We need a six-axis robot arm, with its stand and its gripper, for plants that make flat-pack furniture. They still stack shelf panels by hand, and can't find people for it. It has to handle 12 kg at 1.96 m from its turning axis to the wrist centre. The panels run from 600 by 300 up to 1,200 by 600 mm, and have to be picked off a belt and laid tight beside their neighbours without marks. Stacks run from 150 mm to 1.5 m off the floor, with their middle 1.5 m from the robot's axis, anywhere up to 150° to either side. A half turn with a full load may take 2 s, and panels should land within ±0.5 mm of the taught spot.

It gets bolted to a concrete floor and may take up 700 by 700 mm there. Keep it under 360 kg complete, because the plants' forklifts are small. There's chipboard dust everywhere, so IP54, two shifts a day. They have 380 V three-phase and air at 6 bar; the control cabinet stands apart and is somebody else's job. Some will fit their own tools, so the flange must be ISO 9409-1-50-4-M6. Their own fitters look after it and must be able to set the axes' zeros again without a measuring room.

I expect to sell 400 a year. These buyers put three offers side by side, so what we make ourselves should stay under $2,000 a robot; motors and gearboxes come on top. We're an ordinary machine builder: assembly hall, paint booth, welding, sheet metal, turning, milling, gear cutting and grinding. Outside we can get forgings, extrusions, iron and aluminium castings, mouldings in plastic and rubber, heat treatment and plating.

## Design

**What 12 kg at 1.96 m asks of each axis**

I allow 4 kg for the gripper, and estimate 6 kg for the wrist, 17 for the forearm, 25 for the elbow and 38 for the lower arm. The links are 760 mm from shoulder to elbow, then 135 up and 995 forward to the wrist. Stretched out, that is 760 + √(135² + 995²) = 1,764 mm from the shoulder. With the shoulder 200 mm ahead of the turning axis, the reach is 1,964 mm.

- Shoulder, holding: (22 × 1.76 + 17 × 1.36 + 25 × 0.76 + 38 × 0.38) × 9.81 = 935 N m.
- Elbow, holding: (22 × 1.00 + 17 × 0.60) × 9.81 = about 320 N m.
- Base, swinging: about 170 kg m², brought to 150°/s in 0.25 s (10.5 rad/s²), takes 1,800 N m.
- Wrist, with the load held out sideways 240 mm from its centre: about 36 N m.

**Main choices**

| Question | Taken | Rejected, and why |
|---|---|---|
| Reaching a 1.5 m stack | 420 mm pedestal, shoulder at 845 mm | Base on the floor: the wrist would have to be 1,842 mm from the shoulder, and the links give 1,764 |
| Base drive | Upright motor beside the axis, gears, hollow reducer | Motor on the axis: it fills the hole that twelve leads and the air tube need |
| Shoulder balance | None | Spring balancer: 935 N m is within the drive's 1,160 |
| Wrist motors | In the fork and wrist body | Motors at the elbow with nested shafts: more gears and play, to save about 20 N m at the shoulder |
| Gripper | Suction from above | Side clamps: their fingers need gaps between neighbouring panels |

**Drives**

| Axis | Motor | Reduction | Rated / peak, N m |
|---|---|---|---|
| J1 base | 2 kW | 4 × 36.75 | 730 / 2,000 |
| J2 shoulder | 3 kW | 145.6 | 1,160 / 2,900 |
| J3 elbow | 1.2 kW | 126 | 400 / 1,020 |
| J4 forearm | 400 W | belt 1.6 × 50 | 51 / 127 |
| J5 wrist | 200 W | belt 1.2 × 80 | 40 / 96 |
| J6 flange | 200 W | 50 | 21 / 44 |

Every motor has a brake and an absolute encoder. J1 to J3 use cycloidal reducers, whose own bearings carry the links; J4 to J6 use strain wave units. The J1 gears stand on the fast side of their reducer. Their 0.2 mm of play moves the wrist 0.2 / 92 / 36.75 × 1,964 = 0.12 mm. On the slow side it would be 4 mm.

The largest panel has 12 / 12 × (1.2² + 0.6²) = 1.8 kg m². J6's peak still gives it over 20 rad/s².

**Iron up to the elbow, aluminium beyond**

Base, turret and lower arm are ductile iron. The lower arm is a closed box with 8 mm walls, 170 mm wide at the shoulder and 116 at the elbow. In aluminium the same box would bend about 2.4 times as far. Its ends are cut on a slant, which leaves the reducer screws and the harness open to a hand. Each slant sweeps into its hub with R50, because a sharp inside corner would gather the stress of every J1 start and stop.

Past the elbow each kilogram counts: at 1.36 m it costs the shoulder 13 N m. Elbow housing, forearm tube, fork and wrist body are therefore A356.

At J3 a 100 mm pilot centres the arm on the reducer. Two dowels only clock it, and stand in radial slots, since two close holes beside a close pilot would not go together. Six M12 carry the torque: 6 × 55 kN × 0.15 × 0.034 m = 1,700 N m against a peak of 1,020.

**Processes at 400 a year**

The $2,000 aim rules out links milled from solid, and 400 a year doesn't repay die-casting tools. Links are sand cast with draft and cores, and machined only where something fits.

| Pieces | Material | Process |
|---|---|---|
| Floor plate, column, top plate | S235 | laser cut or sawn, welded; top faced afterwards |
| Base, turret, lower arm | ductile iron | sand cast, milled, bored |
| Elbow, forearm tube, fork, wrist body, covers | A356, T6 | sand cast, machined |
| Centre gear, pinion | 16MnCr5 | turned, hobbed, case hardened, ground at the fits |
| Spindle, trunnion, J1 guard tube | C45 | turned, ground |
| Tool flange, stop pin | 42CrMo4 | turned |
| J4 guard tube | acetal | turned |
| Pulleys, adapter, seal cap, J6 mount | 6061-T6 | turned or milled |
| Tool plate; cup brackets, corner plates; rails | 6061-T6; 5052-H32; 6063-T6 | laser cut; laser cut; sawn |
| Connector and motor plates, retainer, clamp bracket | S235 | laser cut, bent where needed |
| Junction box, lid, battery bracket | DC01 | laser cut, bent where needed |
| Bushes, gasket | rubber | laser cut |
| Battery board | FR4 | circuit board |

**Holding the panel**

Eight 54 mm cups span 522 by 240 mm over their lips, so all of them land on the smallest panel. At 0.6 bar they pull 8 × 2,290 mm² × 0.06 MPa = 1,100 N. A full J1 start pushes the panel sideways with 12 × 20.6 = 250 N; at a friction of 0.5 the cups hold about 490 N. They share one vacuum line, where a torn cup would weaken the rest, so each stem has a valve that shuts when its cup tears. The other seven then hold (7 × 137 - 118) × 0.5 = 420 N. One 5 bar ejector on the frame runs from the plant's air.

**Leads through a turning arm**

The harness rises through the J1 guard tube between two clamps. Its 660 mm of free length take 170° of twist, or 258° a metre, in cable rated for 360. It leaves the turret in a conduit, runs up inside the lower arm and enters a junction box on the elbow. The leads of J5 and J6 and the air tube go on through the hollow J4 drive. Rubber bushes are slit, so the harness goes in made up and tested.

**Ends of travel**

J1 stops on a 22 mm steel pin in a polyurethane sleeve. Peak torque puts 2,000 / 0.2 = 10 kN on it, and 10 kN × 22 mm / 1,045 mm³ = 210 MPa. A run-in at full speed bends it, and it is then renewed. J2 and J3 have cast dogs; their rubber buffers cushion slow run-ins only. J4 to J6 have no stops; the control alone ends their travel.

**Assembly and service**

1. Anchor the welded pedestal.
2. Join the J1 reducer, turret and base, hoist them by an eye in the turret, bolt them down, then lower the J1 motor in. Chamfered tooth ends let its pinion find the gear blind. Take the eye out and close its hole with a plug: the eye is good for 230 kg, and nobody may hoist the whole arm by it. That needs slings.
3. Fit the J2 drive and the lower arm, then the elbow, built on the bench.
4. Add forearm tube and wrist, lay in the harness, close the covers, and fit the gripper.

Every joint has a reamed 4 mm hole on each side. A gauge with two pins sets its zero. Two battery cells keep the encoder counts, and one can be changed while the other holds.

**Check against the brief**

| Target | Verdict |
|---|---|
| 12 kg at 1.96 m | Met by calculation at J2 and J3, even with the gripper held straight out: 935 + 36 = 971 of 1,160 N m at J2, about 350 of 400 at J3. J5's 36 of 40 in that pose is too close to call on estimated masses: gripper and wrist have to be weighed first |
| Stacks 150 to 1,500 mm high, 1.5 m out | Met: the worst needs 1,573 of 1,764 mm |
| 150° to either side | Met: 170° |
| Half turn in 2 s | Met by calculation: 1.7 s with the motor held to 3,000 rpm |
| Panels 600 × 300 to 1,200 × 600 | Met by calculation for the hold: 250 of 490 N. Picking off the belt isn't shown: the plants must be asked for its height and place |
| Laid tight beside neighbours | Missed beside stacks 60 mm or more higher: on a 300 mm wide panel the ejector overhangs one edge by 26 mm, 60 mm above it. Before release it and its air tube must move in over the panel, the ejector no higher than now, so that J5 keeps its -12°: rising 100 mm off a 1.5 m stack takes -10°. Its mount has to be worked out, as the cup stems leave 174 mm along the rail for its 184, and so has a way for the tube that lets J5 and J6 turn |
| No marks | To be tested on pale panels: the cups are of a non-marking rubber, as NBR can leave prints there |
| ±0.5 mm | To be tested |
| Floor space 700 × 700 | Met: 600 × 560; the plugs overhang it behind, above the floor. The hold of the eight M16 anchors is still to be worked out, once the plants name their concrete's grade and thickness |
| Under 360 kg | Met on an estimate of 316 kg; to be weighed |
| IP54, two shifts | Sealing to be tested; the reducers' life at two shifts a day to be worked out |
| ISO flange | Met: four M6 and a 6 mm pin on a 50 mm circle, 63 mm spigot, 31.5 mm recess |
| Plant's supply | Air met: the ejector takes 5 of the 6 bar. The motors need 220 V three-phase, which the cabinet must make from the 380 V |
| Zeros set by the plants' fitters | The holes are there; the pin gauge is still to be made and tried |
| $2,000 of own parts | Not costed: castings, machining and plates must be priced before release; sand castings, flat laser-cut plates and one motor plate and motor pulley for both J4 and J5 serve it |

The trade-offs I accept:

- Top axis speeds turn the motors at 3,400 to 4,800 rpm, above their rated speed, so they are ordered for 4,000 to 5,000 rpm.
- At full load and reach, programs give J2's ramps 0.36 s or more, to spare the J1 reducer's bearing. That is an estimate still to be tested.
- J3 ends at 150° up, because the conduit would meet the lower arm about 5° further on.
- With the gripper on, programs keep J5 between -12° and 180° and J3 above -70°.
One hazard I don't accept; it must go before release:

- All cups share one vacuum line without a sensor, so weak vacuum can drop a panel. The line needs a switch that bars lifting on it, wired through the two free poles of J6's encoder lead, as the harness clamps have no room for a thirteenth lead. How the switch's own lead passes J5 and J6 and enters the fork dust-tight has to be worked out, together with the new way of the air tube. Air that fails in mid-swing drops the panel too: the line also needs a non-return valve, and how the cups then let go on command is still open.

The model doesn't have these gripper changes yet: it still has the ejector and its air tube in their old place, and a vacuum line without the switch, its wiring and the non-return valve.

design.py (build123d, millimetres) builds the pieces and their assembly, and ends with product, the parts list, where each made piece names the folder of its shop programs. Its other words: bodies: what moves as one, the first standing still; joins: how the copies of a body hold; joints: a tree, each at 0 in the pose drawn; couples: gears, screws, belts and cables; cables: drawn only; order: each copy with the way it comes from, and how far; show: about six seconds of the product at work; stands: false if it is held, hung or bolted down; mounted: what a wall, door or bench holds; in_place: wound, tied or threaded where it sits; yearly: how many are made in a year; spec: the ratings, loads, sizes and flows of such a product; drives: what moves each axis; tools: tool points with their payload; unit: two parts of one bought reducer or screw. Part 1 of 5:

FILE: design.py
"""Six-axis handling robot, 12 kg at 1.96 m, on a welded pedestal, with an eight-cup suction frame."""

import math
from functools import cache
from typing import NamedTuple

from build123d import *


# ---------------------------------------------------------------- axes
PEDESTAL_H = 420
J2_X, J2_Z = 200, 425  # shoulder axis, from the middle of the foot
ARM_L = 760  # J2 to J3
ELBOW_UP = 135  # J3 to the forearm's axis
FORE_L = 995  # from above J3 to the wrist centre

FOOT = Pos(0, 0, PEDESTAL_H)  # origin of base and turret
SHOULDER = FOOT * Pos(J2_X, 0, J2_Z)  # origin of the lower arm
ELBOW = SHOULDER * Pos(0, 0, ARM_L + ELBOW_UP)  # origin of elbow housing and forearm tube
WRIST = ELBOW * Pos(FORE_L, 0, 0)  # origin of fork, wrist body and tool

UP, DOWN, FRONT, REAR, LEFT, RIGHT = (0, 0, 1), (0, 0, -1), (1, 0, 0), (-1, 0, 0), (0, 1, 0), (0, -1, 0)

# ---------------------------------------------------------------- shop standards
STOCK = 3  # on the machined faces of castings
DRAFT = 1.5
FIT = 0.04  # comes off a pilot that slips into its bore
DOWEL_SLIDE = 1  # a dowel's room toward each end of its slot
RUN = 0.05  # gap between the turning parts of a bought unit
PITCH = {3: 0.5, 4: 0.7, 5: 0.8, 6: 1, 8: 1.25, 10: 1.5, 12: 1.75, 14: 1, 16: 2, 36: 1.5}  # 14 and 36 are the fine threads of fittings
TAP_DRILL = {3: 2.5, 4: 3.3, 5: 4.2, 6: 5, 8: 6.8, 10: 8.5, 12: 10.2, 14: 13, 16: 14, 36: 34.5}
CLEAR = {3: 3.4, 4: 4.5, 5: 5.5, 6: 6.6, 8: 9, 10: 11, 12: 13.5, 16: 18}
HEAD = {3: (5.5, 2.5), 4: (7, 3), 5: (8.5, 4), 6: (10, 5), 8: (13, 6), 10: (16, 8), 12: (18, 10), 16: (24, 14)}  # ISO 4762: head, key
SINK = {3: 6.5, 4: 8, 5: 9.5, 6: 11, 8: 15, 10: 18, 16: 34}
WASHER, BONDED_SEAL = {6: (6.4, 12, 1.6), 8: (8.4, 16, 1.6)}, (6.7, 10, 1)  # ISO 7089, hardened to 300 HV; the seal is for M6
DRILL_POINT = 0.3  # height of a 118 degree point, in diameters
SQUEEZED = 0.8  # height that is left to an O-ring or a rubber disc
SEAL_LEAD = (1.6, 4.5)  # depth and length of the 20 degree cone on a shaft that is pushed through a lip seal
# Socket screws are of class 12.9. Screws and plugs go in with medium thread locker, which also seals tapped through holes; flat cover faces get a film of sealant


# ---------------------------------------------------------------- drawing aids
def facing(way, at=(0, 0, 0)):
    """A face through at that looks along way."""
    return Plane(origin=at, x_dir=LEFT if way in (FRONT, REAR) else FRONT, z_dir=way)


def polar(r, angle):
    return r * math.cos(math.radians(angle)), r * math.sin(math.radians(angle))


def ring_of(count, circle, start=0):
    return [polar(circle / 2, start + 360 * k / count) for k in range(count)]


def four(x, y):
    return [(x, y), (-x, y), (-x, -y), (x, -y)]


def corners(points):
    """The circles that round the corners (x, y, radius) of an anticlockwise polygon; hollow corners get a negative radius."""
    circles = []
    for k, (x, y, r) in enumerate(points):
        a, b = ((Vector(p[:2]) - Vector(x, y)).normalized() for p in (points[k - 1], points[(k + 1) % len(points)]))
        centre = Vector(x, y) + (a + b).normalized() * (r / math.sin(math.radians(a.get_angle(b)) / 2))
        circles.append((centre.X, centre.Y, math.copysign(r, b.cross(a).Z)))
    return circles


def rounded_box(w, h, r, x=0, y=0):
    return [(x + u, y + v, r) for u, v in four(w / 2 - r, h / 2 - r)]


def wrap(circles, inset=0):
    """The face inside a band laid anticlockwise round the circles (x, y, radius)."""
    rounds = [(Vector(x, y), r - inset) for x, y, r in circles]
    ways = [math.atan2((q - p).Y, (q - p).X) - math.acos((r - s) / (q - p).length) for (p, r), (q, s) in zip(rounds, rounds[1:] + rounds[:1])]
    edges = []
    for k, (centre, r) in enumerate(rounds):
        sweep = (ways[k] - ways[k - 1]) % math.tau - (math.tau if r < 0 else 0)
        arc = [centre + Vector(math.cos(ways[k - 1] + sweep * t), math.sin(ways[k - 1] + sweep * t)) * r for t in (0, 0.5, 1)]
        following, s = rounds[(k + 1) % len(rounds)]
        edges += [Edge.make_three_point_arc(*arc), Edge.make_line(arc[2], following + Vector(math.cos(ways[k]), math.sin(ways[k])) * s)]
    return Face(Wire(edges))


def polygon(points):
    return Face(Wire.make_polygon(points))


def turned(profile, on=Plane.XY, mode=Mode.ADD):
    """Revolves the outline (radius, height) about the normal of on."""
    return revolve(on * polygon([(r, 0, z) for r, z in profile]), Axis(on.origin, on.z_dir), mode=mode)


def rod(d, start, end, on=Plane.XY, mode=Mode.ADD, taper=0):
    """A cylinder from height start to end; with taper it narrows toward end."""
    return turned([(0, start), (d / 2, start), (d / 2 - abs(end - start) * math.tan(math.radians(taper)), end), (0, end)], on, mode)


def prism(face, start, end, on=Plane.XY, mode=Mode.ADD, taper=0):
    """Extrudes a flat outline from height start to end; with taper it narrows toward end."""
    way = on.z_dir * math.copysign(1, end - start)
    placed = on.offset(start) * face
    return extrude(placed if placed.normal_at().dot(way) > 0 else -placed, abs(end - start), dir=way, taper=taper, mode=mode)


def roof(d, on):
    """Stock on a round face that lies along the pull, which is on's x: it falls away from the parting to both sides."""
    with BuildPart() as stock:
        rod(d, -1, d, on)
        prism(polygon([(-d / 2 - 1, -1), (d / 2 + 1, -1), (d / 2 + 1, 0.1), (0, 0.1 + 0.01 * d), (-d / 2 - 1, 0.1)]), -d, d, Plane(on.origin, on.x_dir, -on.y_dir), Mode.INTERSECT)
    return stock.part


def keyed_bore(d, key, start, end, on=Plane.XY):
    """A bore with its DIN 6885 keyway toward +X."""
    rod(d, start, end, on, Mode.SUBTRACT)
    prism(polygon([(0, -key / 2), (keyway_top(d, key), -key / 2), (keyway_top(d, key), key / 2), (0, key / 2)]), start, end, on, Mode.SUBTRACT)


def keyway_top(d, key):
    return d / 2 + {4: 1.8, 5: 2.3, 6: 2.8}[key]


def keyed_shaft(d, key, start, end):
    """A shaft end with its parallel key, along Z."""
    turned([(0, start), (d / 2 - 0.005, start), (d / 2 - 0.005, end - 0.5), (d / 2 - 0.5, end), (0, end)])
    prism(wrap([(0, start + 2 + key / 2, key / 2 - 0.01), (0, end - 2 - key / 2, key / 2 - 0.01)]), 0, keyway_top(d, key) - 0.2, Plane.YZ)


# ---------------------------------------------------------------- machined features
class Seat(NamedTuple):
    """A round cut with a flat floor on the face on: a bore, a recess or a faced ring round a spigot."""

    on: Plane
    d: float
    height: float
    lead: float = 0  # height of the mouth that gets a lead-in chamfer
    spigot: float = 0  # diameter that is left standing

    def solids(self):
        r, inner = self.d / 2, self.spigot / 2
        wall = [(r, self.lead - 1), (r + 1, self.lead), (r + 1, self.height)] if self.lead and not inner else [(r, self.height)]
        post = [(inner - 1, self.height), (inner - 1, self.lead), (inner, self.lead - 1)] if self.lead and inner else [(inner, self.height)]
        outline = list(dict.fromkeys([(inner, 0), (r, 0), *wall, *post]))
        return [self.on * Solid.revolve(polygon([(x, 0, z) for x, z in outline]), 360, Axis.Z)]


class Pocket(NamedTuple):
    """A flat-floored cut of any rounded outline; an open one faces off all that stands inside it."""

    on: Plane
    circles: list
    height: float
    open: bool = False
    lead: bool = False  # its mouth gets a lead-in chamfer

    def solids(self):
        mouth = [Solid.extrude_taper(Pos(0, 0, self.height) * wrap(self.circles, -1), (0, 0, -1), 45)] if self.lead else []
        return [self.on * solid for solid in (Solid.extrude(wrap(self.circles), (0, 0, self.height)), *mouth)]


class Holes(NamedTuple):
    """Holes that go depth below the face on: "plain", "reamed" or "tapped"."""

    on: Plane
    spots: list
    d: float
    depth: float
    kind: str = "plain"
    through: bool = True
    sink: tuple = ()  # counterbore above the face: diameter, height
    above: float = 0  # rough metal above the face

    @property
    def drill(self):
        return TAP_DRILL[self.d] if self.kind == "tapped" else self.d - (0.2 if self.d < 13 else 0.5) if self.kind == "reamed" else self.d

    @property
    def drilled(self):
        """Depth of the drill's full diameter."""
        return self.depth + (2.5 * PITCH[self.d] if self.kind == "tapped" and not self.through else 0)

    def solids(self):
        r, tip = self.d / 2, self.drill / 2
        top = [(0, self.sink[1]), (self.sink[0] / 2, self.sink[1]), (self.sink[0] / 2, 0), (r, 0)] if self.sink else [(0, self.above), (r, self.above)]
        end = [(0, -self.depth)] if self.through else [(tip, -self.depth), (tip, -self.drilled), (0, -self.drilled - DRILL_POINT * self.drill)]
        one = Solid.revolve(polygon([(x, 0, z) for x, z in dict.fromkeys([*top, (r, -self.depth), *end])]), 360, Axis.Z)
        return [self.on.location * Pos(*spot) * one for spot in self.spots]

    @property
    def mouths(self):
        return [self.on.from_local_coords(spot) for spot in self.spots]

    def threads(self):
        return [{"male": False, "d": self.d, "pitch": PITCH[self.d], "from": tuple(self.on.from_local_coords((*s, 0))), "to": tuple(self.on.from_local_coords((*s, -self.depth)))} for s in self.spots]


class Screws(NamedTuple):
    """ISO 4762 screws whose heads bear on the face on, and which pass through grip, a washer included, before they meet their thread."""

    on: Plane
    spots: list
    d: int
    length: int
    grip: float
    washer: tuple = (0, 0, 0)  # bore, diameter, thickness

    @property
    def seat(self):
        return self.on.offset(-self.washer[2])

    def clear(self, sink=0):
        return Holes(self.seat, self.spots, CLEAR[self.d], self.grip - self.washer[2], sink=(SINK[self.d], sink) if sink else ())

    def tapped(self, through=0):
        return Holes(self.on.offset(-self.grip), self.spots, self.d, through or math.ceil(self.length - self.grip + 1.5 * PITCH[self.d]), "tapped", bool(through))

    def seen_from(self, place):
        """The same screws in the coordinates of a piece that stands at place."""
        return self._replace(on=Plane(place.inverse() * self.on.location))

    def places(self, frame):
        return [frame * self.on.location * Pos(*spot) for spot in self.spots]

    def copies(self, frame):
        return [place * make_screw(self.d, self.length) for place in self.places(frame)]

    def washers(self, frame):
        return [place * Pos(0, 0, -self.washer[2]) * make_ring(*self.washer) for place in self.places(frame)]

    @property
    def name(self):
        return f"ISO4762 M{self.d}x{self.length}"


class Dowels(NamedTuple):
    """ISO 2338 pins that stand half in the piece under the face on, and half in the piece over it."""

    on: Plane
    spots: list
    d: int
    length: int

    def under(self, through=0):
        return Holes(self.on, self.spots, self.d, through or self.length / 2 + 1.5, "reamed", bool(through))

    def over(self, through=0):
        return self._replace(on=self.on.reverse(), spots=[(x, -y) for x, y in self.spots]).under(through)

    def slots(self, through=0):
        """In place of the holes under the face: each holds its pin across the radius, and leaves it free along it."""
        depth = self.under(through).depth
        radial = [(math.hypot(x, y), math.degrees(math.atan2(y, x))) for x, y in self.spots]
        return [Pocket(self.on.offset(-depth), [(*polar(r + end, angle), (self.d + FIT) / 2) for end in (-DOWEL_SLIDE, DOWEL_SLIDE)], depth, lead=True) for r, angle in radial]

    def seen_from(self, place):
        return self._replace(on=Plane(place.inverse() * self.on.location))

    def copies(self, frame):
        return [frame * self.on.location * Pos(*spot, -self.length / 2) * make_pin(self.d, 0, self.length) for spot in self.spots]

    @property
    def name(self):
        return f"ISO2338 {self.d}x{self.length}"


def zero_hole(way, at):
    """Each axis has one on either side of its joint; it stands at zero when a gauge with two pins slips into both"""
    return Holes(facing(way, at), [(0, 0)], 4, 6, "reamed", False, above=1.5)


def earth_screw(on):
    """The screw of a ring terminal that lies on a bare spot of the face on, its barrel along x."""
    return Screws(on.offset(EARTH_LUG[2]), [(0, 0)], 6, 10, EARTH_LUG[2])


def clip_screw(place):
    """The screw in the tab of a connector clip."""
    return Screws(Plane(place).offset(CLIP_T), [(0, INLINE_W + CLIP_T + CLIP_TAB / 2)], 4, 8, CLIP_T)


class FaceSeal(NamedTuple):
    """An O-ring in a recess of the face on, squeezed by the flange that closes it."""

    on: Plane
    bore: int
    cord: float

    @property
    def recess(self):
        return Seat(self.on.offset(-SQUEEZED * self.cord), self.bore + 2 * self.cord + 0.8, SQUEEZED * self.cord)

    def copy(self, frame):
        return frame * self.on.offset(-SQUEEZED * self.cord / 2).location * make_o_ring(self.bore, self.cord)


class Angle(NamedTuple):
    """A bent bracket: its foot lies along +X, screwed down at the spots, and its leg stands at x = 0."""

    foot: int
    leg: int
    width: int
    t: int
    bend: int
    spots: list
    screw: int

    @property
    def foot_holes(self):
        return Holes(Plane.XY.offset(self.t), self.spots, CLEAR[self.screw], self.t)

    def screws(self, place, length):
        return Screws(Plane(place).offset(self.t), self.spots, self.screw, length, self.t)


class Clamp(NamedTuple):
    """A hinged, rubber-lined clamp on a hexagon post, which ends in a stud at reach from its middle."""

    bore: int
    width: int
    reach: int
    post: int
    stud: int
    stud_l: int


def machine(*features):
    """Cuts the features from the part that is being built."""
    for feature in features:
        add(feature.solids(), mode=Mode.SUBTRACT)


# ---------------------------------------------------------------- bought units: sizes
class Servo(NamedTuple):
    """AC servo motor with brake and absolute encoder: flange face on z = 0, shaft toward +Z, sockets toward +Y."""

    name: str
    side: int
    pilot: int
    circle: int
    screw: int
    flange: int
    shaft: int
    key: int
    shaft_l: int
    stator_l: int
    brake_l: int
    encoder_l: int
    encoder_d: int
    grams: int

    @property
    def spots(self):
        return ring_of(4, self.circle, 45)

    @property
    def spigot(self):
        return max(3, round(self.side / 26))

    @property
    def draw_bolt(self):
        """It holds a gear on the end of the shaft; on the large motors a bonded seal under its head keeps the grease out of the gear's bore."""
        if self.side < 100:
            return Screws(Plane.XY.offset(self.shaft_l + 6), [(0, 0)], 4, 16, 6)
        return Screws(Plane.XY.offset(self.shaft_l + 27), [(0, 0)], 6, 40, 27, BONDED_SEAL)

    def socket(self, encoder):
        """The mouth of the power and brake socket, or of the encoder's."""
        if self.side < 100:  # small motors have two flying leads instead, which leave the stator side by side
            return BUSH_ROW * (encoder - 0.5), self.side / 2 + 2, 5 - self.stator_l
        if encoder:
            return 0, self.encoder_d / 2 + 14, -(self.stator_l + self.brake_l + self.encoder_l / 2)
        return 0, self.body / 2 + 12, 20 - self.stator_l

    @property
    def body(self):
        return self.side - (10 if self.side > 120 else 0)


J1_SERVO = Servo("AC servo motor 130 flange 2 kW 6.4 N m 220 V, top speed 4000 rpm, 24 V brake, 17-bit absolute encoder, thermal protector, shaft seal", 130, 110, 145, 8, 12, 22, 6, 52, 92, 36, 30, 84, 8600)
J2_SERVO = Servo("AC servo motor 130 flange 3 kW 10 N m 220 V, top speed 4000 rpm, 24 V brake, 17-bit absolute encoder, thermal protector, shaft seal", 130, 110, 145, 8, 12, 22, 6, 52, 128, 40, 46, 84, 12400)
J3_SERVO = Servo("AC servo motor 110 flange 1.2 kW 4 N m 220 V, top speed 4500 rpm, 24 V brake, 17-bit absolute encoder, thermal protector, shaft seal", 110, 95, 130, 8, 12, 19, 6, 52, 90, 36, 44, 72, 6200)
J4_SERVO = Servo("AC servo motor 60 flange 400 W 1.27 N m 220 V, top speed 5000 rpm, 24 V brake, 17-bit absolute encoder, thermal protector, flying leads", 60, 50, 70, 4, 7, 14, 5, 25, 70, 28, 22, 50, 1600)
WRIST_SERVO = Servo("AC servo motor 60 flange 200 W 0.64 N m 220 V, top speed 5000 rpm, 24 V brake, 17-bit absolute encoder, thermal protector, shaft seal, flying leads", 60, 50, 70, 4, 7, 14, 5, 25, 47, 28, 22, 50, 1200)  # J5 and J6


class Reducer(NamedTuple):
    """Cycloidal or strain wave unit: output face on z = 0, input side toward +Z. The case is a stack of (diameter, from, to)."""

    name: str
    ratio: float
    output_d: int
    output_l: int
    case: tuple
    grams: tuple  # case, output, input


J1_UNIT = Reducer("hollow cycloidal reducer 100C, 36.75:1, 980 N m", 36.75, 175, 68, ((199, 8, 28), (250, 28, 52), (199, 52, 68)), (5800, 10400, 900))
J2_UNIT = Reducer("cycloidal reducer 125N, 145.6:1, 1225 N m", 145.6, 150, 80, ((182, 7, 14), (221, 14, 38), (182, 38, 80)), (6200, 7700, 600))
J3_UNIT = Reducer("cycloidal reducer 42N, 126:1, 412 N m", 126, 100, 64, ((126, 6, 12), (159, 12, 30), (130, 30, 64)), (3000, 3300, 450))
J4_UNIT = Reducer("hollow strain wave reducer size 25, 50:1, 51 N m", 50, 84, 22, ((88, 22, 30), (110, 30, 52)), (620, 520, 330))
J5_UNIT = Reducer("flat strain wave reducer size 25 with input shaft, 80:1, 44 N m", 80, 64, 14, ((86, 6, 17), (110, 17, 25), (72, 25, 30)), (720, 400, 170))
J6_UNIT = Reducer("strain wave reducer size 17, 50:1, 21 N m", 50, 52, 16, ((79, 4, 10), (58, 10, 36)), (400, 210, 70))

THIN_BEARING, FLOAT = (70, 90, 10), 0.5  # 6814, at the J1 centre gear and in the left cheek; its outer ring floats, as the reducer locates the shaft
SPINDLE_BEARING = (100, 125, 13)  # 6820; the spindle slips through it
TUBE_SEAL, INPUT_SEAL, SPINDLE_SEAL, FLANGE_SEAL = (56, 72, 8), (40, 55, 8), (100, 125, 12), (50, 60, 4)

RATING_PLATE, CAP_RIBS, CAP_RIB_W, CAP_RIB_H = (44, 30, 2), 20, 4, 1.5  # on the large motors' sides, and round their encoder caps
PLUG_THREAD, PLUG_GRIP, PLUG_OUTLET = 23, 8, (32, 0, 17)  # M23 angle plugs of the large motors
PANEL_BACK, PANEL_FRONT, PANEL_PLUG, PANEL_NUT_H = 18, 12, 44, 3  # panel sockets on the junction box, the end of their plugs, their lock nuts
INLINE_L, INLINE_W, INLINE_H = (42, 30), 14, 10  # in-line connectors of the wrist leads: the long housing is for power, the short one for an encoder
INLINE_KEYS = {"J5": ("X", -4), "J6": ("Y", 4)}  # keying and place of the key rib, so that each plug fits one socket only
CLIP_T, CLIP_TAB = 1.5, 10  # two connectors lie under a clip
EARTH_LUG = (16, 3, 1)  # end and height of its barrel, thickness

# ---------------------------------------------------------------- pedestal
PLATE_T, TOP_PLATE_T = 15, 14  # the top plate is faced after welding
FLOOR_PLATE, TOP_PLATE, COLUMN, COLUMN_WALL, COLUMN_R = (600, 560), (430, 370), (260, 220), 8, 12
ANCHORS = four(255, 190) + four(195, 245)
FOOT_BOLTS, FOOT_T = four(150, 150), 22
FOOT_DOWELS = Dowels(Plane.XY, [(112, 156), (112, -156)], 12, 2 * TOP_PLATE_T)

# ---------------------------------------------------------------- base
BASE_PARTING = 8
FOOT_CORNER, FOOT_MID = 177, 193
FOOT_RELIEF, FOOT_NOTCH = (181, 150, 4), (186, 10)  # under the front and the sides: from the axis, long, high; in the front edge: from the axis, wide
DRUM_D, DRUM_H, DRUM_WALL = 350, 186, 10
BOX_W, BOX_TOP, BOX_WALL, BOX_LEAN = 212, 158, 8, 24
BOX_FACE = Plane(origin=(-303, 0, 83), x_dir=LEFT, z_dir=(-math.cos(math.radians(BOX_LEAN)), 0, math.sin(math.radians(BOX_LEAN))))  # its y runs down the slope
BOX_OPENING, BOX_PLATE, BOX_PLATE_T = (172, 124), (202, 156), 5
DECK_UNDER, GUTTER_Z, DECK_TOP = 90, 106, 112
STOP_X, STOP_Z, STOP_BUFFER = -200, 162, (21.4, 28, 30)  # the buffer is stretched over its pin
STOP_D, STOP_SHANK, STOP_COLLAR = 22, 32, (32, 4)  # the pin bears three times the drive's peak torque; a run-in at full speed bends it, and it is renewed
J1_AT = Pos(0, 0, DECK_TOP)
J1_OUTPUT_SCREWS = Screws(facing(DOWN, (0, 0, DECK_UNDER)), ring_of(9, 138), 12, 40, DECK_TOP - DECK_UNDER)
J1_TUBE_D, J1_TUBE_BORE, J1_TUBE_TOP, J1_TUBE_FLANGE = 56, 48, 249, (84, 5)
J1_TUBE_SCREWS = Screws(facing(DOWN, (0, 0, DECK_UNDER - J1_TUBE_FLANGE[1])), ring_of(4, 72, 45), 5, 16, J1_TUBE_FLANGE[1])
GUARD_RING, CARRIER_RING = FaceSeal(facing(DOWN, (0, 0, DECK_UNDER)), J1_TUBE_D, 2), FaceSeal(facing(UP, (0, 0, DECK_TOP)), 80, 3)  # keep the J1 grease in
# New J1 grease goes in over the centre gear, and drives the old down through the reducer and out by a way in a rib of the deck
OUTLET_ANGLE, OUTLET_R, OUTLET_D, OUTLET_RIB, OUTLET_PLUG = 100, 35, 12, 25, 16
OUTLET_LINE = Plane(origin=(0, 0, (DECK_UNDER + DECK_TOP) / 2), x_dir=UP, z_dir=(*polar(1, OUTLET_ANGLE), 0))  # heights on it are radii
BASE_EARTH = Plane(origin=(-51, 0, DECK_UNDER), x_dir=REAR, z_dir=DOWN)
J1_CLAMP, CLAMP_AT = Clamp(bore=30, width=16, reach=52, post=10, stud=6, stud_l=8), (-115, 25, 94)  # the harness is clamped at the rear of the deck and over J1
BUNDLE_Z, LOOP_R = CLAMP_AT[2] - J1_CLAMP.reach, 48
SLACK_LOOP = [(0, 0), (105, 0), (105, 115), (CLAMP_AT[0], 115)]  # under the deck; with it 660 of free harness take the twist of J1, 260 degrees a metre
SERVICE_LOOP = [(CLAMP_AT[0], -34), (10, -34), (10, -134), (-58, -134), (-136, -56)]  # between clamp and connector plate: the wired plate draws 200 off, which frees the cells and the clamp
BOX_SCREWS = Screws(BOX_FACE.offset(BOX_PLATE_T), four(94, 70) + [(0, 70), (0, -70)], 5, 12, BOX_PLATE_T)
SOCKET_Y, SOCKET_CUTOUT, SOCKET_H, HOOD_H = 58, (35, 86), 29, 70  # size 16B heavy-duty connectors
SOCKET_SCREWS = Screws(BOX_FACE.offset(BOX_PLATE_T + 5), [(side * SOCKET_Y + x, y) for side in (1, -1) for x, y in four(16, 51.5)], 4, 10, 5)
AIR_INLET, AIR_THREAD, AIR_FITTING_H, AIR_TUBE = (0, 44), 14, 56, 8
BRACKET, BRACKET_AT = Angle(foot=32, leg=88, width=70, t=2, bend=2, spots=[(22, -22), (22, 22)], screw=4), (-16, -16)  # for the battery board
BOARD, BOARD_R, BOARD_T, BOARD_HOLES, BOARD_SOCKET, STANDOFF_H = (70, 68), 2, 1.6, four(30, 29), (16, 22), 8

# ---------------------------------------------------------------- turret
DISC_D, DISC_UNDER, DISC_TOP, CONE_TOP = 348, 190, 214, (100, 274)
TURRET_HALF, TURRET_WALL, BARREL_R, BARREL_INSIDE, TURRET_NOSE_Y = 100, 10, 123, 118, 4
TURRET_SIDE = [(136, 210, 5), (J2_X, J2_Z, BARREL_R), (-92, 507, -120), (-226, 369, 18), (-146, 204, 8)]
TURRET_FLOOR, GEAR_ROOM_TOP, TROUGH_Z = 238, 222, 199
J1_CASE_Z = DECK_TOP + J1_UNIT.case[1][2]
J1_CASE_SCREWS = Screws(facing(DOWN, (0, 0, DECK_TOP + J1_UNIT.case[1][1])), ring_of(14, 233, 180 / 14), 10, 40, 24)
MODULE, PINION_TEETH, WHEEL_TEETH, BACKLASH = 2, 23, 92, 0.1
J1_MOTOR_X, J1_MOTOR_Z = -MODULE * (PINION_TEETH + WHEEL_TEETH) / 2, 250
J1_MOTOR_AT = Plane(origin=(J1_MOTOR_X, 0, J1_MOTOR_Z), x_dir=LEFT, z_dir=DOWN).location
J1_MOTOR_SCREWS = Screws(facing(UP, (J1_MOTOR_X, 0, J1_MOTOR_Z + J1_SERVO.flange)), J1_SERVO.spots, 8, 25, J1_SERVO.flange)
J1_MOTOR_RING = FaceSeal(facing(UP, (J1_MOTOR_X, 0, J1_MOTOR_Z)), J1_SERVO.pilot, 2)
WHEEL_Z, WHEEL_W, WHEEL_BORE, WHEEL_PILOT = 198, 18, 60, 94
J1_BEARING_Z, J1_SEAL_Z = 222, 238
WHEEL_SCREWS = Screws(facing(UP, (0, 0, WHEEL_Z + 11)), ring_of(6, 84), 5, 16, 8)
PINION_Z, PINION_W, PINION_HUB = 197, 20, (38, 20)
TOOTH_LEAD = 1.5  # chamfer on the tooth ends that meet as the motor is lowered and rocked on its pilot
CLAMP_BRACKET_AT, CLAMP_HIGH = Pos(0, -J1_CLAMP.reach, TURRET_FLOOR) * Rot(0, 0, -90), 38
CLAMP_BRACKET = Angle(foot=30, leg=50, width=34, t=4, bend=4, spots=[(21, -9), (21, 9)], screw=5)
CLAMP_SCREWS = CLAMP_BRACKET.screws(CLAMP_BRACKET_AT, 12)
J2_FACE_Y, J2_MOTOR_Y, J2_RECESS_D = -100, -12, 184
J2_OUTPUT_Y = J2_FACE_Y - J2_UNIT.case[1][2]
J2_AT = facing(LEFT, (J2_X, J2_OUTPUT_Y, J2_Z)).location
J2_MOTOR_AT = Plane(origin=(J2_X, J2_MOTOR_Y, J2_Z), x_dir=REAR, z_dir=RIGHT).location
J2_CASE_SCREWS = Screws(facing(RIGHT, (J2_X, J2_FACE_Y - 24, J2_Z)), ring_of(16, 204, 11.25), 10, 40, 24)
J2_MOTOR_SCREWS = Screws(facing(LEFT, (J2_X, J2_MOTOR_Y + J2_SERVO.flange, J2_Z)), J2_SERVO.spots, 8, 25, J2_SERVO.flange)
J2_SEAL_Y = -36
LEDGE_R, LEDGE_FROM, LEDGE_TO, LEDGE_Y = (118, 136), 190, 285, -128  # the J2 stop
LEDGE_FEED, J2_RELIEF_R = (140, 14), 100  # as cast, the ledge is fed from the reducer's flange by a wedge inside the wall (out to, high), and the flange by the barrel's wall round its relief
LUG_W, LUG_X, LUG_Z = 38, (184, 216), 172  # the J1 stop
J1_ZERO_X = -16
WALL_RIB, WALL_RIB_H = [(-120, 230, 13), (-8, 270, 10)], 5  # on the right wall, from the grease boss into the top of the cone
EYE_AT = (J2_X, -22, J2_Z + BARREL_R - 3)
LOWER_FITTING_AT = (-154, -TURRET_HALF, 334)
CONDUIT_D, FITTING_D, FITTING_THREAD, FITTING_BORE = 42, 50, 36, 31
GLAND_INSERT, GLAND_L, UPPER_FITTING_L = (8, 20), 34, 58  # the upper fitting starts with a gland: place and length of its rubber insert

# ---------------------------------------------------------------- lower arm
ARM_ROWS = [(0, 85, -143, -262, 13), (ARM_L, 58, -106, -229, 6)]  # height, half width, inner face, outer corner, crown
ARM_WALL = 8
ARM_FOOT_CUT = [(-300, 142), (-186, -4), (-168, -100)]  # y, z of the slanted ends
ARM_HEAD_CUT = [(-262, ARM_L - 94), (-125, ARM_L - 5), (-121, ARM_L + 70)]
ARM_CUT_R = 50  # each slant sweeps into the rim of its hub
J2_FLOOR_Y, J3_FLOOR_Y = -160, -112
HAUNCH_R, J3_HAUNCH_R, J3_HAUNCH_Y = 140, 75, -126  # the inner wall thickens toward each hub: where it starts, and its crest round the J3 screws
J2_OUTPUT_SCREWS = Screws(facing(RIGHT, (0, J2_FLOOR_Y, 0)), [polar(60, a + b) for a in (30, 150, 270) for b in (-37.5, -12.5, 12.5, 37.5)] + [polar(39, a + b) for a in (30, 150, 270) for b in (-16, 16)], 10, 40, J2_OUTPUT_Y - J2_FLOOR_Y)
J3_FACE_Y, J3_MOTOR_Y = -62, 42
J3_OUTPUT_Y = J3_FACE_Y - J3_UNIT.case[1][2]
J3_CIRCLE = 68
J3_OUTPUT_SCREWS = Screws(facing(RIGHT, (0, J3_FLOOR_Y, ARM_L)), [polar(J3_CIRCLE / 2, a + b) for a in (90, 270) for b in (-35, 0, 35)], 12, 40, J3_OUTPUT_Y - J3_FLOOR_Y)
J3_DOWELS = Dowels(facing(LEFT, (0, J3_OUTPUT_Y, ARM_L)), ring_of(2, J3_CIRCLE), 10, 24)  # pressed into the reducer's carrier
ARM_EARTH = Plane(origin=(0, J2_FLOOR_Y, 42), x_dir=UP, z_dir=RIGHT)
SPINE_W, SPINE_H = 56, 14
ARM_SLOPE = Vector(0, ARM_ROWS[1][2] - ARM_ROWS[0][2], ARM_L).normalized()
ARM_INSIDE = Plane(origin=(0, ARM_ROWS[0][2] - ARM_WALL + 1.65, 0), x_dir=ARM_SLOPE, z_dir=Vector(FRONT).cross(ARM_SLOPE))  # the wall behind the spine
# J2 and J3 each have a conduit of their own. It ends in a holder within a hand's reach of the arm's mouth, and a clamp behind that grips the leads
ARM_CLAMP = Clamp(bore=23, width=20, reach=56, post=16, stud=10, stud_l=12)
CONDUIT_HOLDER = ARM_CLAMP._replace(bore=CONDUIT_D)
HOLDER_HEIGHTS, ARM_CLAMP_HEIGHTS = (160, 610), (220, 570)
J2_DOG = (14, -108, 117, 139)  # half width, reach in y, from and to in z
J3_DOG = (26, -77, ARM_L - 116, ARM_L - 93)
BUFFER_D, BUFFER_H = 18, 8  # they cushion a slow run-in; past them the cast dogs bear the drive's peak torque
J3_TOP = 150  # 5 degrees further, the conduit would meet the lower arm

# ---------------------------------------------------------------- elbow
J3_Z = -ELBOW_UP
J3_AT = facing(LEFT, (0, J3_OUTPUT_Y, J3_Z)).location
J3_MOTOR_AT = Plane(origin=(0, J3_MOTOR_Y, J3_Z), x_dir=UP, z_dir=RIGHT).location
J3_CASE_SCREWS = Screws(facing(RIGHT, (0, J3_FACE_Y - 18, J3_Z)), ring_of(16, 145, 11.25), 6, 30, 18)
J3_MOTOR_SCREWS = Screws(facing(LEFT, (0, J3_MOTOR_Y + J3_SERVO.flange, J3_Z)), J3_SERVO.spots, 8, 25, J3_SERVO.flange)
J3_BARREL_D, J3_SEAT_W, J3_SEAL_Y = 176, 124, 8
ELBOW_REAR, ELBOW_FRONT, J4_BARREL_D, J4_NOSE_D, J4_ROOM_D = -115, 105, 140, 148, 116
BAY_X, BAY_Y, BAY_FLOOR, BAY_TOP = (-88, 45), (-60, 70), 66, 122  # the junction bay between the two upright walls
BAY_MIDDLE, BAY_INSIDE = (sum(BAY_X) / 2, sum(BAY_Y) / 2), (BAY_X[0] + 12, BAY_X[1] - 12)  # each wall has a sill for the box
ELBOW_DOG_Y = -92
BELT_PITCH, PITCH_LINE = 5, 0.57  # HTD 5M
GROOVE_DEPTH, GROOVE_R, GROOVE_FLARE, GROOVE_TIP_R = 2.2, 1.6, 7, 0.5  # the HTD 5M groove, for a tooth 2.06 high, R1.49, with R0.43 fillets
MOTOR_TEETH, BELT_T = 25, 1.7
J4_TEETH, J4_CENTRES, J4_LEAN = 40, 103.1, -13  # a belt of 370
J4_LINE = Plane(origin=(ELBOW_REAR, 0, 0), x_dir=(0, *polar(1, J4_LEAN)), z_dir=REAR)  # x runs to the motor
REAR_R, LOBE_W, LOBE_END, LOBE_R = 86, 108, 160, 26
J4_OUTPUT_X = -40
J4_AT = facing(REAR, (J4_OUTPUT_X, 0, 0)).location
J4_MOTOR_AT = J4_LINE.location * Pos(J4_CENTRES, 0, 0) * Rot(0, 0, 180)  # its leads point up
J4_CASE_SCREWS = Screws(facing(REAR, (J4_OUTPUT_X - 52, 0, 0)), ring_of(12, 100, 15), 4, 30, 22)
J4_OUTPUT_SCREWS = Screws(facing(FRONT, (J4_OUTPUT_X + 10, 0, 0)), ring_of(8, 68, 22.5), 5, 20, 10)
J4_TUBE_D, J4_TUBE_BORE, J4_TUBE_END, J4_TUBE_FLANGE = 27, 23, -150, (52, 4)
J4_TUBE_SCREWS = Screws(facing(FRONT, (J4_OUTPUT_X + 10 + J4_TUBE_FLANGE[1], 0, 0)), ring_of(3, 42, 90), 4, 12, J4_TUBE_FLANGE[1])
J4_BEARING_X, SPINDLE_BORE, SPINDLE_FLANGE = 79, 82, (107, 121)
MOTOR_PLATE, MOTOR_PLATE_T, PLATE_SLOTS, SLOT_PLAY = (74, 92), 4, four(22, 40), 2  # shared by J4 and J5
MOTOR_WINDOW = (66, 63, 6)  # the plate covers it at either end of its slots
LEAD_NOTCH = rounded_box(22, 24, 5.5, 0, 32)  # in the motor's coordinates: its two leads pass the window in it
J4_PLATE_SCREWS = Screws(J4_LINE.offset(MOTOR_PLATE_T), [(J4_CENTRES + x, y) for x, y in PLATE_SLOTS], 4, 12, MOTOR_PLATE_T)
PLATE_MOTOR_SCREWS = Screws(facing(DOWN, (0, 0, -J4_SERVO.flange)), J4_SERVO.spots, 4, 12, J4_SERVO.flange)  # in the motor's coordinates
PULLEY_W, PULLEY_RIM, PULLEY_LIFT, BELT_W = 12, 2, 11, 9  # PULLEY_LIFT: from the motor's face
J4_SHAFT_D, J4_SHAFT_END, PULLEY_WEB = 38, 102, 4  # the reducer's hollow input shaft has six M3 in its end face
J4_PULLEY_SCREWS = Screws(Plane(J4_AT).offset(J4_SHAFT_END + PULLEY_WEB), ring_of(6, 33.5), 3, 10, PULLEY_WEB)  # at 2.5 kN each they hold 37 N m; the motor gives 6
J4_PULLEY_AT = J4_LINE.location * Pos(0, 0, PULLEY_LIFT + PULLEY_W) * Rot(180, 0, 0)
COVER_KNEE, COVER_LOBE, COVER_DEPTH, COVER_WALL = 44, 56, 88, 4
COVER_END = (60, 28)  # radius of the rear cover's end, and how far it is drawn out toward the motor
REAR_SCREWS = Screws(J4_LINE.offset(8), [polar(77, a) for a in (60, 135, 205, 300)] + [(LOBE_END - 8, 0)], 5, 20, 8)
LEAD_SLOT = (62, 13, 5.5)  # from the bay into the rear cover; it lets the wrist leads through with their connectors
HOOD_T, BEND_R, HOOD_LOW, HOOD_TOP = 2, 2, 50, 118
UPPER_FITTING_AT = (-8, BAY_Y[0] - HOOD_T, 88)
BAY_SOCKET_Z = 92
BAY_SOCKETS = {  # on the left side: x, thread, insert; no plug fits another's socket
    "J4 power": (-60, 15, "6 poles 16 A 300 V"), "J4 encoder": (-35, 12, "8 poles, screened"), "J3 power": (-10, 17, "7 poles 16 A 630 V"), "J3 encoder": (15, 12, "12 poles, screened"),
}
BAY_SCREWS = [Screws(facing(way, (BAY_MIDDLE[0], y + way[1] * HOOD_T, 80)), four(60, 24), 4, 10, HOOD_T) for way, y in zip((RIGHT, LEFT), BAY_Y)]
LID, LID_OPENING, LID_SPOTS, GASKET_T = (124, 126, 5), (96, 104, 24), four(48, 54), 2
LID_AT = Pos(*BAY_MIDDLE, HOOD_TOP + SQUEEZED * GASKET_T)
LID_SCREWS = Screws(Plane(LID_AT).offset(HOOD_T), LID_SPOTS, 4, 8, 2 * HOOD_T + SQUEEZED * GASKET_T)  # the lid is bare under their heads, which earths it
CLINCH_HOLE = 5.4
BAY_CLIP = (-53, 20.5)
BAY_CLIPS = [Pos(BAY_CLIP[0], side * BAY_CLIP[1], BAY_FLOOR) * Rot(0, 0, 90 - 90 * side) for side in (-1, 1)]  # J5, J6
BAY_EARTHS = [Plane(origin=(x, y, BAY_FLOOR), x_dir=way, z_dir=UP) for x, y, way in ((24, -40, LEFT), (8, 44, RIGHT))]  # for the box and for the lower arm
HOOD_EARTH = facing(RIGHT, (-22, BAY_Y[1], 74))

# ---------------------------------------------------------------- forearm
TUBE_FROM, TUBE_TO, TUBE_WALL = SPINDLE_FLANGE[1], 690, 6
TUBE_ROWS = [(TUBE_FROM - 8, 74), (146, 73), (178, 63), (215, 55.5), (400, 50), (590, 45.5), (635, 47), (668, 56), (TUBE_TO + 7, 61)]  # x, radius
SEAT_STOCK, SEAT_L, SEAT_R = 2, 10, 3.5  # the screws' washers lie on milled seats
ROOT_GRIP, NECK_GRIP = 25 + WASHER[8][2], 12 + WASHER[6][2]
ROOT_SCREWS = Screws(facing(FRONT, (TUBE_FROM + ROOT_GRIP, 0, 0)), ring_of(6, 126, 30), 8, 40, ROOT_GRIP, WASHER[8])  # 27 N m: 20 kN, 146 MPa under the washer
NECK_SCREWS = Screws(facing(REAR, (TUBE_TO - NECK_GRIP, 0, 0)), ring_of(6, 104, 30), 6, 30, NECK_GRIP, WASHER[6])  # 11 N m: 11 kN, 140 MPa
ROOT_DOWEL, NECK_DOWEL = (Dowels(facing(FRONT, (x, 0, 0)), [(math.hypot(*screws.spots[0]), 0)], 6, 16) for x, screws in ((TUBE_FROM, ROOT_SCREWS), (TUBE_TO, NECK_SCREWS)))  # on the screw circles
ROOT_SCALLOP, NECK_SCALLOP, SCALLOP_L = (67, 13), (55, 10), 130  # centre radius, radius
NECK_PILOT, NECK_PILOT_L = 80, 4
FORK_FROM = TUBE_TO - FORE_L
CHEEK_IN, CHEEK_OUT, FORK_GAP_X = 48, 72, -100
FORK_TAIL, FORK_NOSE, FORK_HALF_H = -234, 62, 65
FORK_SIDE = corners([(FORK_NOSE, FORK_HALF_H, 48), (-178, FORK_HALF_H, 110), (FORK_TAIL, 36, 30), (FORK_TAIL, -36, 30), (-178, -FORK_HALF_H, 110), (FORK_NOSE, -FORK_HALF_H, 48)])
NECK_ROWS = [(FORK_FROM - 2, 120, 120, 59, 0), (-275, 125, 124, 58, 0), (-240, 134, 129, 50, -1), (-200, 140, 135, 40, -2), (-160, 140, 137, 36, -2), (-125, 132, 124, 34, 0)]  # x, width, height, corner, middle
FORK_BAY = corners([(51, 52, 51), (-198, 52, 12), (-198, -52, 12), (51, -52, 51)])  # under each cover
BELT_FLOOR, LEAD_FLOOR = 62, 64
COVER_SPOTS = [(x, side * z) for x, z in ((-214, 31), (-153, 57.5), (-60, 57.5), (40, 46)) for side in (1, -1)]
COVER_SCREWS = [Screws(facing(way, (0, way[1] * (CHEEK_OUT + 6), 0)), COVER_SPOTS, 4, 16, 6) for way in (RIGHT, LEFT)]
SIDE_COVER_H, FACET, FACET_R = 23, 22, 800
J5_TEETH, J5_CENTRES = 30, 156.2  # a belt of 450
J5_OUTPUT_Y, J5_BEARING_Y = -42, LEAD_FLOOR - FLOAT - THIN_BEARING[2]
J5_AT = facing(RIGHT, (0, J5_OUTPUT_Y, 0)).location
J5_MOTOR_AT = Plane(origin=(-J5_CENTRES, -BELT_FLOOR, 0), x_dir=UP, z_dir=RIGHT).location
J5_CASE_SCREWS = Screws(facing(RIGHT, (0, J5_OUTPUT_Y - 25, 0)), ring_of(12, 100, 15), 4, 16, 8)
J5_OUTPUT_SCREWS = Screws(facing(LEFT, (0, J5_OUTPUT_Y + 4, 0)), ring_of(6, 42), 5, 12, 4)
J5_PLATE_SCREWS = Screws(facing(RIGHT, (-J5_CENTRES, -BELT_FLOOR - MOTOR_PLATE_T, 0)), PLATE_SLOTS, 4, 12, MOTOR_PLATE_T)
AIR_OUTLET_AT = (-200, 0, 66)
FORK_PAD = (FORK_NOSE + 4, 64, 18)  # on the right cheek's nose, for its zero hole: face, out to y, height
FORK_CLIP = (-99, 19)
FORK_CLIPS = [facing(LEFT, (FORK_CLIP[0], LEAD_FLOOR, side * FORK_CLIP[1])).location * Rot(0, 0, 90 + 90 * side) for side in (1, -1)]  # J5, J6; under the left cover

# ---------------------------------------------------------------- wrist
BODY_W, BODY_UNDER, BODY_TOP, BODY_ROOM = 90, -60, 88, 66
BODY_PAD = (BODY_W / 2, -20, 16, 30)  # on the front, for its zero hole: face, y, width, height
LEAD_CHANNEL = (18, 39)  # wide, and out to y: the leads of J6 lie in it while their motor is pushed up
TRUNNION_PILOT, TRUNNION_BORE, TRUNNION_END = 52, 38, 67
TRUNNION_SCREWS = Screws(facing(LEFT, (0, TRUNNION_END, 0)), ring_of(4, 61, 45), 4, 30, TRUNNION_END - BODY_W / 2)
RETAINER = (84, 106, 2)
RETAINER_SCREWS = Screws(facing(LEFT, (0, LEAD_FLOOR + RETAINER[2], 0)), ring_of(4, 98, 45), 3, 8, RETAINER[2])
MOUNT_W, MOUNT_UNDER, MOUNT_SPIGOT, J6_MOTOR_Z = 92, -84, 64, -42

MOUNT_PILOT, MOUNT_PLAY, CAP_PILOT = (72, 4), 0.1, (80, 2)
CAP_GAP = 0.4  # between cap and mount, so that the cap's spigot always clamps the reducer
J6_OUTPUT_Z = MOUNT_UNDER + CAP_PILOT[1] - J6_UNIT.case[0][1]
J6_AT = Pos(0, 0, J6_OUTPUT_Z)
J6_MOTOR_AT = Plane(origin=(0, 0, J6_MOTOR_Z), x_dir=REAR, z_dir=DOWN).location
J6_MOTOR_SCREWS = Screws(facing(UP, (0, 0, J6_MOTOR_Z + WRIST_SERVO.flange)), WRIST_SERVO.spots, 4, 16, WRIST_SERVO.flange)
J6_MOTOR_RING = FaceSeal(facing(UP, (0, 0, J6_MOTOR_Z)), WRIST_SERVO.pilot, 1.5)
MOUNT_SCREWS = Screws(facing(DOWN, (0, 0, MOUNT_UNDER + 6)), four(37, 37), 5, 30, BODY_UNDER - MOUNT_UNDER - 6)
CAP_D, CAP_H = 88, 10
J6_CASE_SCREWS = Screws(facing(DOWN, (0, 0, MOUNT_UNDER - 5)), ring_of(8, 71, 22.5), 4, 25, 13)
FLANGE_D, FLANGE_TOP, FLANGE_Z = 72, -95, -113
J6_OUTPUT_SCREWS = Screws(facing(DOWN, (0, 0, FLANGE_Z + 7)), ring_of(8, 42, 22.5), 4, 30, J6_OUTPUT_Z - FLANGE_Z - 7)
J6_DOWEL = Dowels(facing(UP, (0, 0, J6_OUTPUT_Z)), [(0, math.hypot(*J6_OUTPUT_SCREWS.spots[0]))], 4, 10)
ISO_CIRCLE, ISO_RECESS, ISO_SPIGOT, ISO_DEPTH = 50, 31.5, 63, 6  # ISO 9409-1-50-4-M6
TOOL_DOWEL = Dowels(facing(UP, (0, 0, FLANGE_Z)), [(ISO_CIRCLE / 2, 0)], 6, 16)

# ---------------------------------------------------------------- harness
BUSH_T, BUSH_GRIP, BUSH_SLIT, HARNESS_BUSH_D = 3, 0.4, 1, 88  # the rubber bushes are slit, so that the harness goes in made up and tested
TRUNNION_BUSH_T, TRUNNION_BUSH_Y = 6, 48
BUSH_ROW, BUNDLE_ROW = 10, 7  # from lead to lead in a bush, and where they lie close
LEADS = {  # of the power lead and of the encoder's: diameter, and place in the bundle that fills the clamps of J1
    "J1": ((11, -7.5, 5.5), (6, -2, 12)), "J2": ((12, 8.5, 2), (6, 5, 10.5)), "J3": ((7, -11, -3), (6, -8, -8.5)),
    "J4": ((6, 10, -6.5), (6, 5.5, -10.5)), "J5": ((6, -0.5, 0.5), (6, 0.5, 6.5)), "J6": ((6, 3.5, -5), (6, -4.5, -4)),
}
AIR_PLACE, WRIST_LEAD, EARTH_LEAD = (-1.5, -11), LEADS["J6"][0][0], 4
COIL_R, COIL_Y = 42, (82.5, 76)  # under the left cover the leads of J6 lie in a loose coil, which winds up as J5 turns

# ---------------------------------------------------------------- suction frame
RAIL, RAIL_L, RAIL_Y, RAIL_TOP = 30, 560, 125, -150
RAIL_SLOT, RAIL_LIP, RAIL_CHAMBER, RAIL_CORE = 8.2, 2.2, 16.5, 6.8  # 30 x 30 profile, slot 8
CROSS_X, CROSS_L = (RAIL_L - RAIL) / 2, 2 * RAIL_Y - RAIL
TOOL_PLATE, TOOL_PLATE_T = (110, 2 * RAIL_Y + RAIL), 8
ADAPTER_UNDER = RAIL_TOP + TOOL_PLATE_T
TOOL_SCREWS = Screws(facing(DOWN, (0, 0, RAIL_TOP)), ring_of(4, ISO_CIRCLE, 45), 6, 45, FLANGE_Z - RAIL_TOP)
PLATE_DOWELS = Dowels(facing(UP, (0, 0, ADAPTER_UNDER)), ring_of(2, ISO_CIRCLE, 90), 6, 2 * TOOL_PLATE_T)
RAIL_SCREWS = Screws(facing(UP, (0, 0, ADAPTER_UNDER)), four(40, RAIL_Y), 6, 16, TOOL_PLATE_T)
CUP_X, CUP_Y, CUP_D, CUP_H, CUP_Z = (-234, -92, 92, 234), 93, 54, 22, -230
CUP_SPOTS = [(x, -CUP_Y) for x in CUP_X] + [(x, CUP_Y) for x in reversed(CUP_X)]
TAB, TAB_T = (30, 62), 5  # cup bracket and corner plate
TAB_Z = RAIL_TOP - RAIL - TAB_T
TAB_SCREWS = Screws(facing(DOWN, (0, 0, TAB_Z)), [(x, math.copysign(RAIL_Y, -y)) for x, y in CUP_SPOTS], 6, 12, TAB_T)
CORNER_SCREWS = Screws(TAB_SCREWS.on, four(CROSS_X, RAIL_Y) + four(CROSS_X, CUP_Y), 6, 12, TAB_T)
STEM_TOP, TEE_Z, TEE_L = -146, -134, 32
EJECTOR, EJECTOR_X, EJECTOR_Z = (80, 36, 38), 42, -151  # length, depth, height
EJECTOR_SCREWS = Screws(facing(RIGHT, (0, -RAIL_Y - RAIL / 2 - EJECTOR[1] + 8, RAIL_TOP - RAIL / 2)), [(24, 0), (56, 0)], 6, 35, EJECTOR[1] - 8)


# ================================================================ castings
# Each is its skin as cast, less the room of its cores, less what is machined.
def box_end(beyond):
    """All that lies further out than beyond from the sloping end of the connector box."""
    return BOX_FACE.offset(beyond) * Solid.make_box(400, 400, 200, Plane((-200, -200, 0)))


@cache
def base_skin():
    foot = corners([p for a in range(0, 360, 90) for p in ((*polar(FOOT_MID, a), 900), (*polar(FOOT_CORNER * math.sqrt(2), a + 45), 28))])
    with BuildPart() as box:
        prism(wrap(rounded_box(300, BOX_W, 12, -250)), BASE_PARTING, BOX_TOP, taper=DRAFT)
        fillet(box.faces().sort_by(Axis.Z)[-1].edges(), 5)
        add(box_end(STOCK), mode=Mode.SUBTRACT)
    with BuildPart() as buttress:
        rod(378, FOOT_T - 4, 168, taper=3.5)
        prism(wrap(rounded_box(200, 226, 14, 200)), FOOT_T - 4, 168, mode=Mode.INTERSECT, taper=3)
        fillet([e for e in buttress.edges() if e.center().X > 125 and e.center().Z > FOOT_T], 6)
    with BuildPart() as skin:
        prism(wrap(foot), BASE_PARTING, FOOT_T + 2, taper=3)
        fillet(skin.faces().sort_by(Axis.Z)[-1].edges(), 3)
        prism(wrap(foot), BASE_PARTING, -STOCK, taper=3)
        for angle in (0, 90, 270):
            prism(Rot(0, 0, angle) * wrap(rounded_box(30, FOOT_RELIEF[1], 4, FOOT_RELIEF[0] + 15)), -STOCK - 1, FOOT_RELIEF[2], mode=Mode.SUBTRACT, taper=3)
        rod(DRUM_D + 2, FOOT_T - 4, DRUM_H, taper=1.2)
        loft([Pos(0, 0, FOOT_T - 4) * wrap(rounded_box(166, 370, 5)), Pos(0, 0, 128) * wrap(rounded_box(156, 296, 5))])  # side skirts
        add(buttress.part)
        add(box.part)
        rod(44, BOX_TOP - 2, STOP_Z + STOCK, facing(UP, (STOP_X, 0, 0)), taper=8)
    return skin.part


@cache
def base_room():
    inside = DRUM_D / 2 - DRUM_WALL
    with BuildPart() as box:
        prism(wrap(rounded_box(BOX_W - 2 * BOX_WALL - 6, BOX_TOP - BASE_PARTING - 2 * BOX_WALL, 10, 0, (BOX_TOP + BASE_PARTING) / 2)), -380, -110, Plane.YZ)
        add(box_end(-14), mode=Mode.SUBTRACT)
        rod(DRUM_D + 2, DECK_UNDER - 6, DRUM_H, mode=Mode.SUBTRACT)
        rod(2 * STOP_D + 4, STOP_Z - STOP_SHANK, DRUM_H, facing(UP, (STOP_X + 4, 0, 0)), Mode.SUBTRACT)
        prism(wrap(rounded_box(*BOX_OPENING, 12)), -22, STOCK + 1, BOX_FACE)
    with BuildPart() as room:
        turned([(0, -STOCK - 1), (inside, -STOCK - 1), (inside - 2, DECK_UNDER - 6), (inside - 10, DECK_UNDER + 2), (102, DECK_UNDER + 2), (88, DECK_UNDER - STOCK), (J1_TUBE_D / 2 - STOCK, DECK_UNDER - STOCK),
                (J1_TUBE_D / 2 - STOCK, DECK_TOP + STOCK), (82, DECK_TOP + STOCK), (85, DECK_TOP + 6), (97, DECK_TOP + 6), (108, GUTTER_Z), (inside - 12, GUTTER_Z), (inside - 4, DECK_TOP + 2), (inside - 3, DRUM_H + 1), (0, DRUM_H + 1)])
        rod(OUTLET_RIB, OUTLET_R, DRUM_D / 2, OUTLET_LINE, Mode.SUBTRACT)
        add(box.part)
    return room.part


BASE_SOLE = Pocket(facing(DOWN), rounded_box(390, 390, 50), STOCK, open=True)
BASE_NOTCH = Pocket(facing(DOWN, (FOOT_NOTCH[0] + 10, 0, FOOT_T)), rounded_box(20, FOOT_NOTCH[1], 4.5), FOOT_T, open=True)
BASE_DECK_UNDER = Seat(facing(DOWN, (0, 0, DECK_UNDER)), 164, STOCK)
BASE_DECK_RIM = Seat(facing(UP, (0, 0, DECK_TOP + 4)), 204, 2)
BASE_PILOT = Seat(facing(UP, (0, 0, DECK_TOP)), J1_UNIT.output_d, 4, lead=4)
BASE_TUBE_BORE = Seat(facing(DOWN, (0, 0, DECK_TOP + STOCK)), J1_TUBE_D, DECK_TOP + STOCK - DECK_UNDER)
BASE_STOP_PAD = Seat(facing(UP, (STOP_X, 0, STOP_Z)), 46, STOCK)
BASE_BOX_FACE = Pocket(BOX_FACE, rounded_box(BOX_W + 8, 176, 5), STOCK, open=True)
BASE_BOLT_HOLES = Holes(facing(UP, (0, 0, FOOT_T)), FOOT_BOLTS, CLEAR[16], FOOT_T + STOCK, sink=(SINK[16], 3))
BASE_DOWELS = FOOT_DOWELS.over(FOOT_T + 2)
BASE_FIXTURE_HOLES = Holes(facing(UP, (0, 0, GUTTER_Z)), ring_of(4, 270, 45), 10, GUTTER_Z - DECK_UNDER - 2, "tapped")  # hold the casting down while it is cut, then plugged
BASE_DRAIN = Holes(Plane(origin=(*polar(DRUM_D / 2, 135), GUTTER_Z + 4.5), z_dir=(*polar(1, 135), 0)), [(0, 0)], 8, 24)  # lets water out of the gutter round the reducer
BASE_CLAMP_PAD = Seat(facing(DOWN, CLAMP_AT), 20, CLAMP_AT[2] - DECK_UNDER)
BASE_CLAMP_HOLE = Holes(BASE_CLAMP_PAD.on, [(0, 0)], 6, GUTTER_Z - CLAMP_AT[2], "tapped")
BASE_STOP_HOLE = Holes(BASE_STOP_PAD.on, [(0, 0)], STOP_D, STOP_SHANK, "reamed")
BASE_ZERO = zero_hole(RIGHT, (J1_ZERO_X, -172, DRUM_H - 10))
J1_OUTLET = Holes(OUTLET_LINE.offset(DRUM_D / 2 - 1), [(0, 0)], OUTLET_PLUG, OUTLET_PLUG + 4, "tapped", False, above=1)
J1_OUTLET_WAY = Holes(J1_OUTLET.on, [(0, 0)], OUTLET_D, DRUM_D / 2 - OUTLET_R - 3, through=False, above=1)
J1_SUMP = Holes(CARRIER_RING.on, [polar(OUTLET_R, OUTLET_ANGLE)], 8, (DECK_TOP - DECK_UNDER) / 2, through=False)
BASE_HOLES = [BASE_DRAIN, J1_OUTLET_WAY, J1_OUTLET, J1_SUMP, BASE_CLAMP_HOLE, BASE_STOP_HOLE, BASE_ZERO, earth_screw(BASE_EARTH).tapped(), J1_OUTPUT_SCREWS.clear(), J1_TUBE_SCREWS.tapped(), BOX_SCREWS.tapped()]


def make_base():
    with BuildPart() as base:
        add(base_skin())
        add(base_room(), mode=Mode.SUBTRACT)
        machine(BASE_SOLE, BASE_NOTCH, BASE_DECK_UNDER, BASE_CLAMP_PAD, BASE_DECK_RIM, BASE_PILOT, BASE_TUBE_BORE, GUARD_RING.recess, CARRIER_RING.recess, BASE_STOP_PAD, BASE_BOX_FACE)
        machine(BASE_FIXTURE_HOLES, BASE_BOLT_HOLES, BASE_DOWELS, *BASE_HOLES)
    return base.part


SIDE = facing(RIGHT)  # outlines in x and z
J2_FACE = facing(LEFT, (J2_X, 0, J2_Z))  # heights on it are y


def turret_walls(inset):
    """The body over the disc: parallel walls at the rear, the left one running in toward the shoulder."""
    nose = J2_X + BARREL_R
    slant = corners([(nose + 30, TURRET_NOSE_Y - inset - 4, 1), (nose + 30, 190, 1), (-300, 190 - inset, 1), (160, 26 - inset, 900)])
    outline = [(x, z, r) if r < 0 or r > inset + 3 else (x, z + inset, inset + 3) for x, z, r in TURRET_SIDE]
    with BuildPart() as walls:
        prism(wrap(outline, inset), 0, TURRET_HALF - 2 - inset, SIDE, taper=1.1)
        prism(wrap(outline, inset), 0, inset + 2 - TURRET_HALF, SIDE, taper=1.1)
        prism(wrap(slant), 150, 600, mode=Mode.SUBTRACT)
    return walls.part
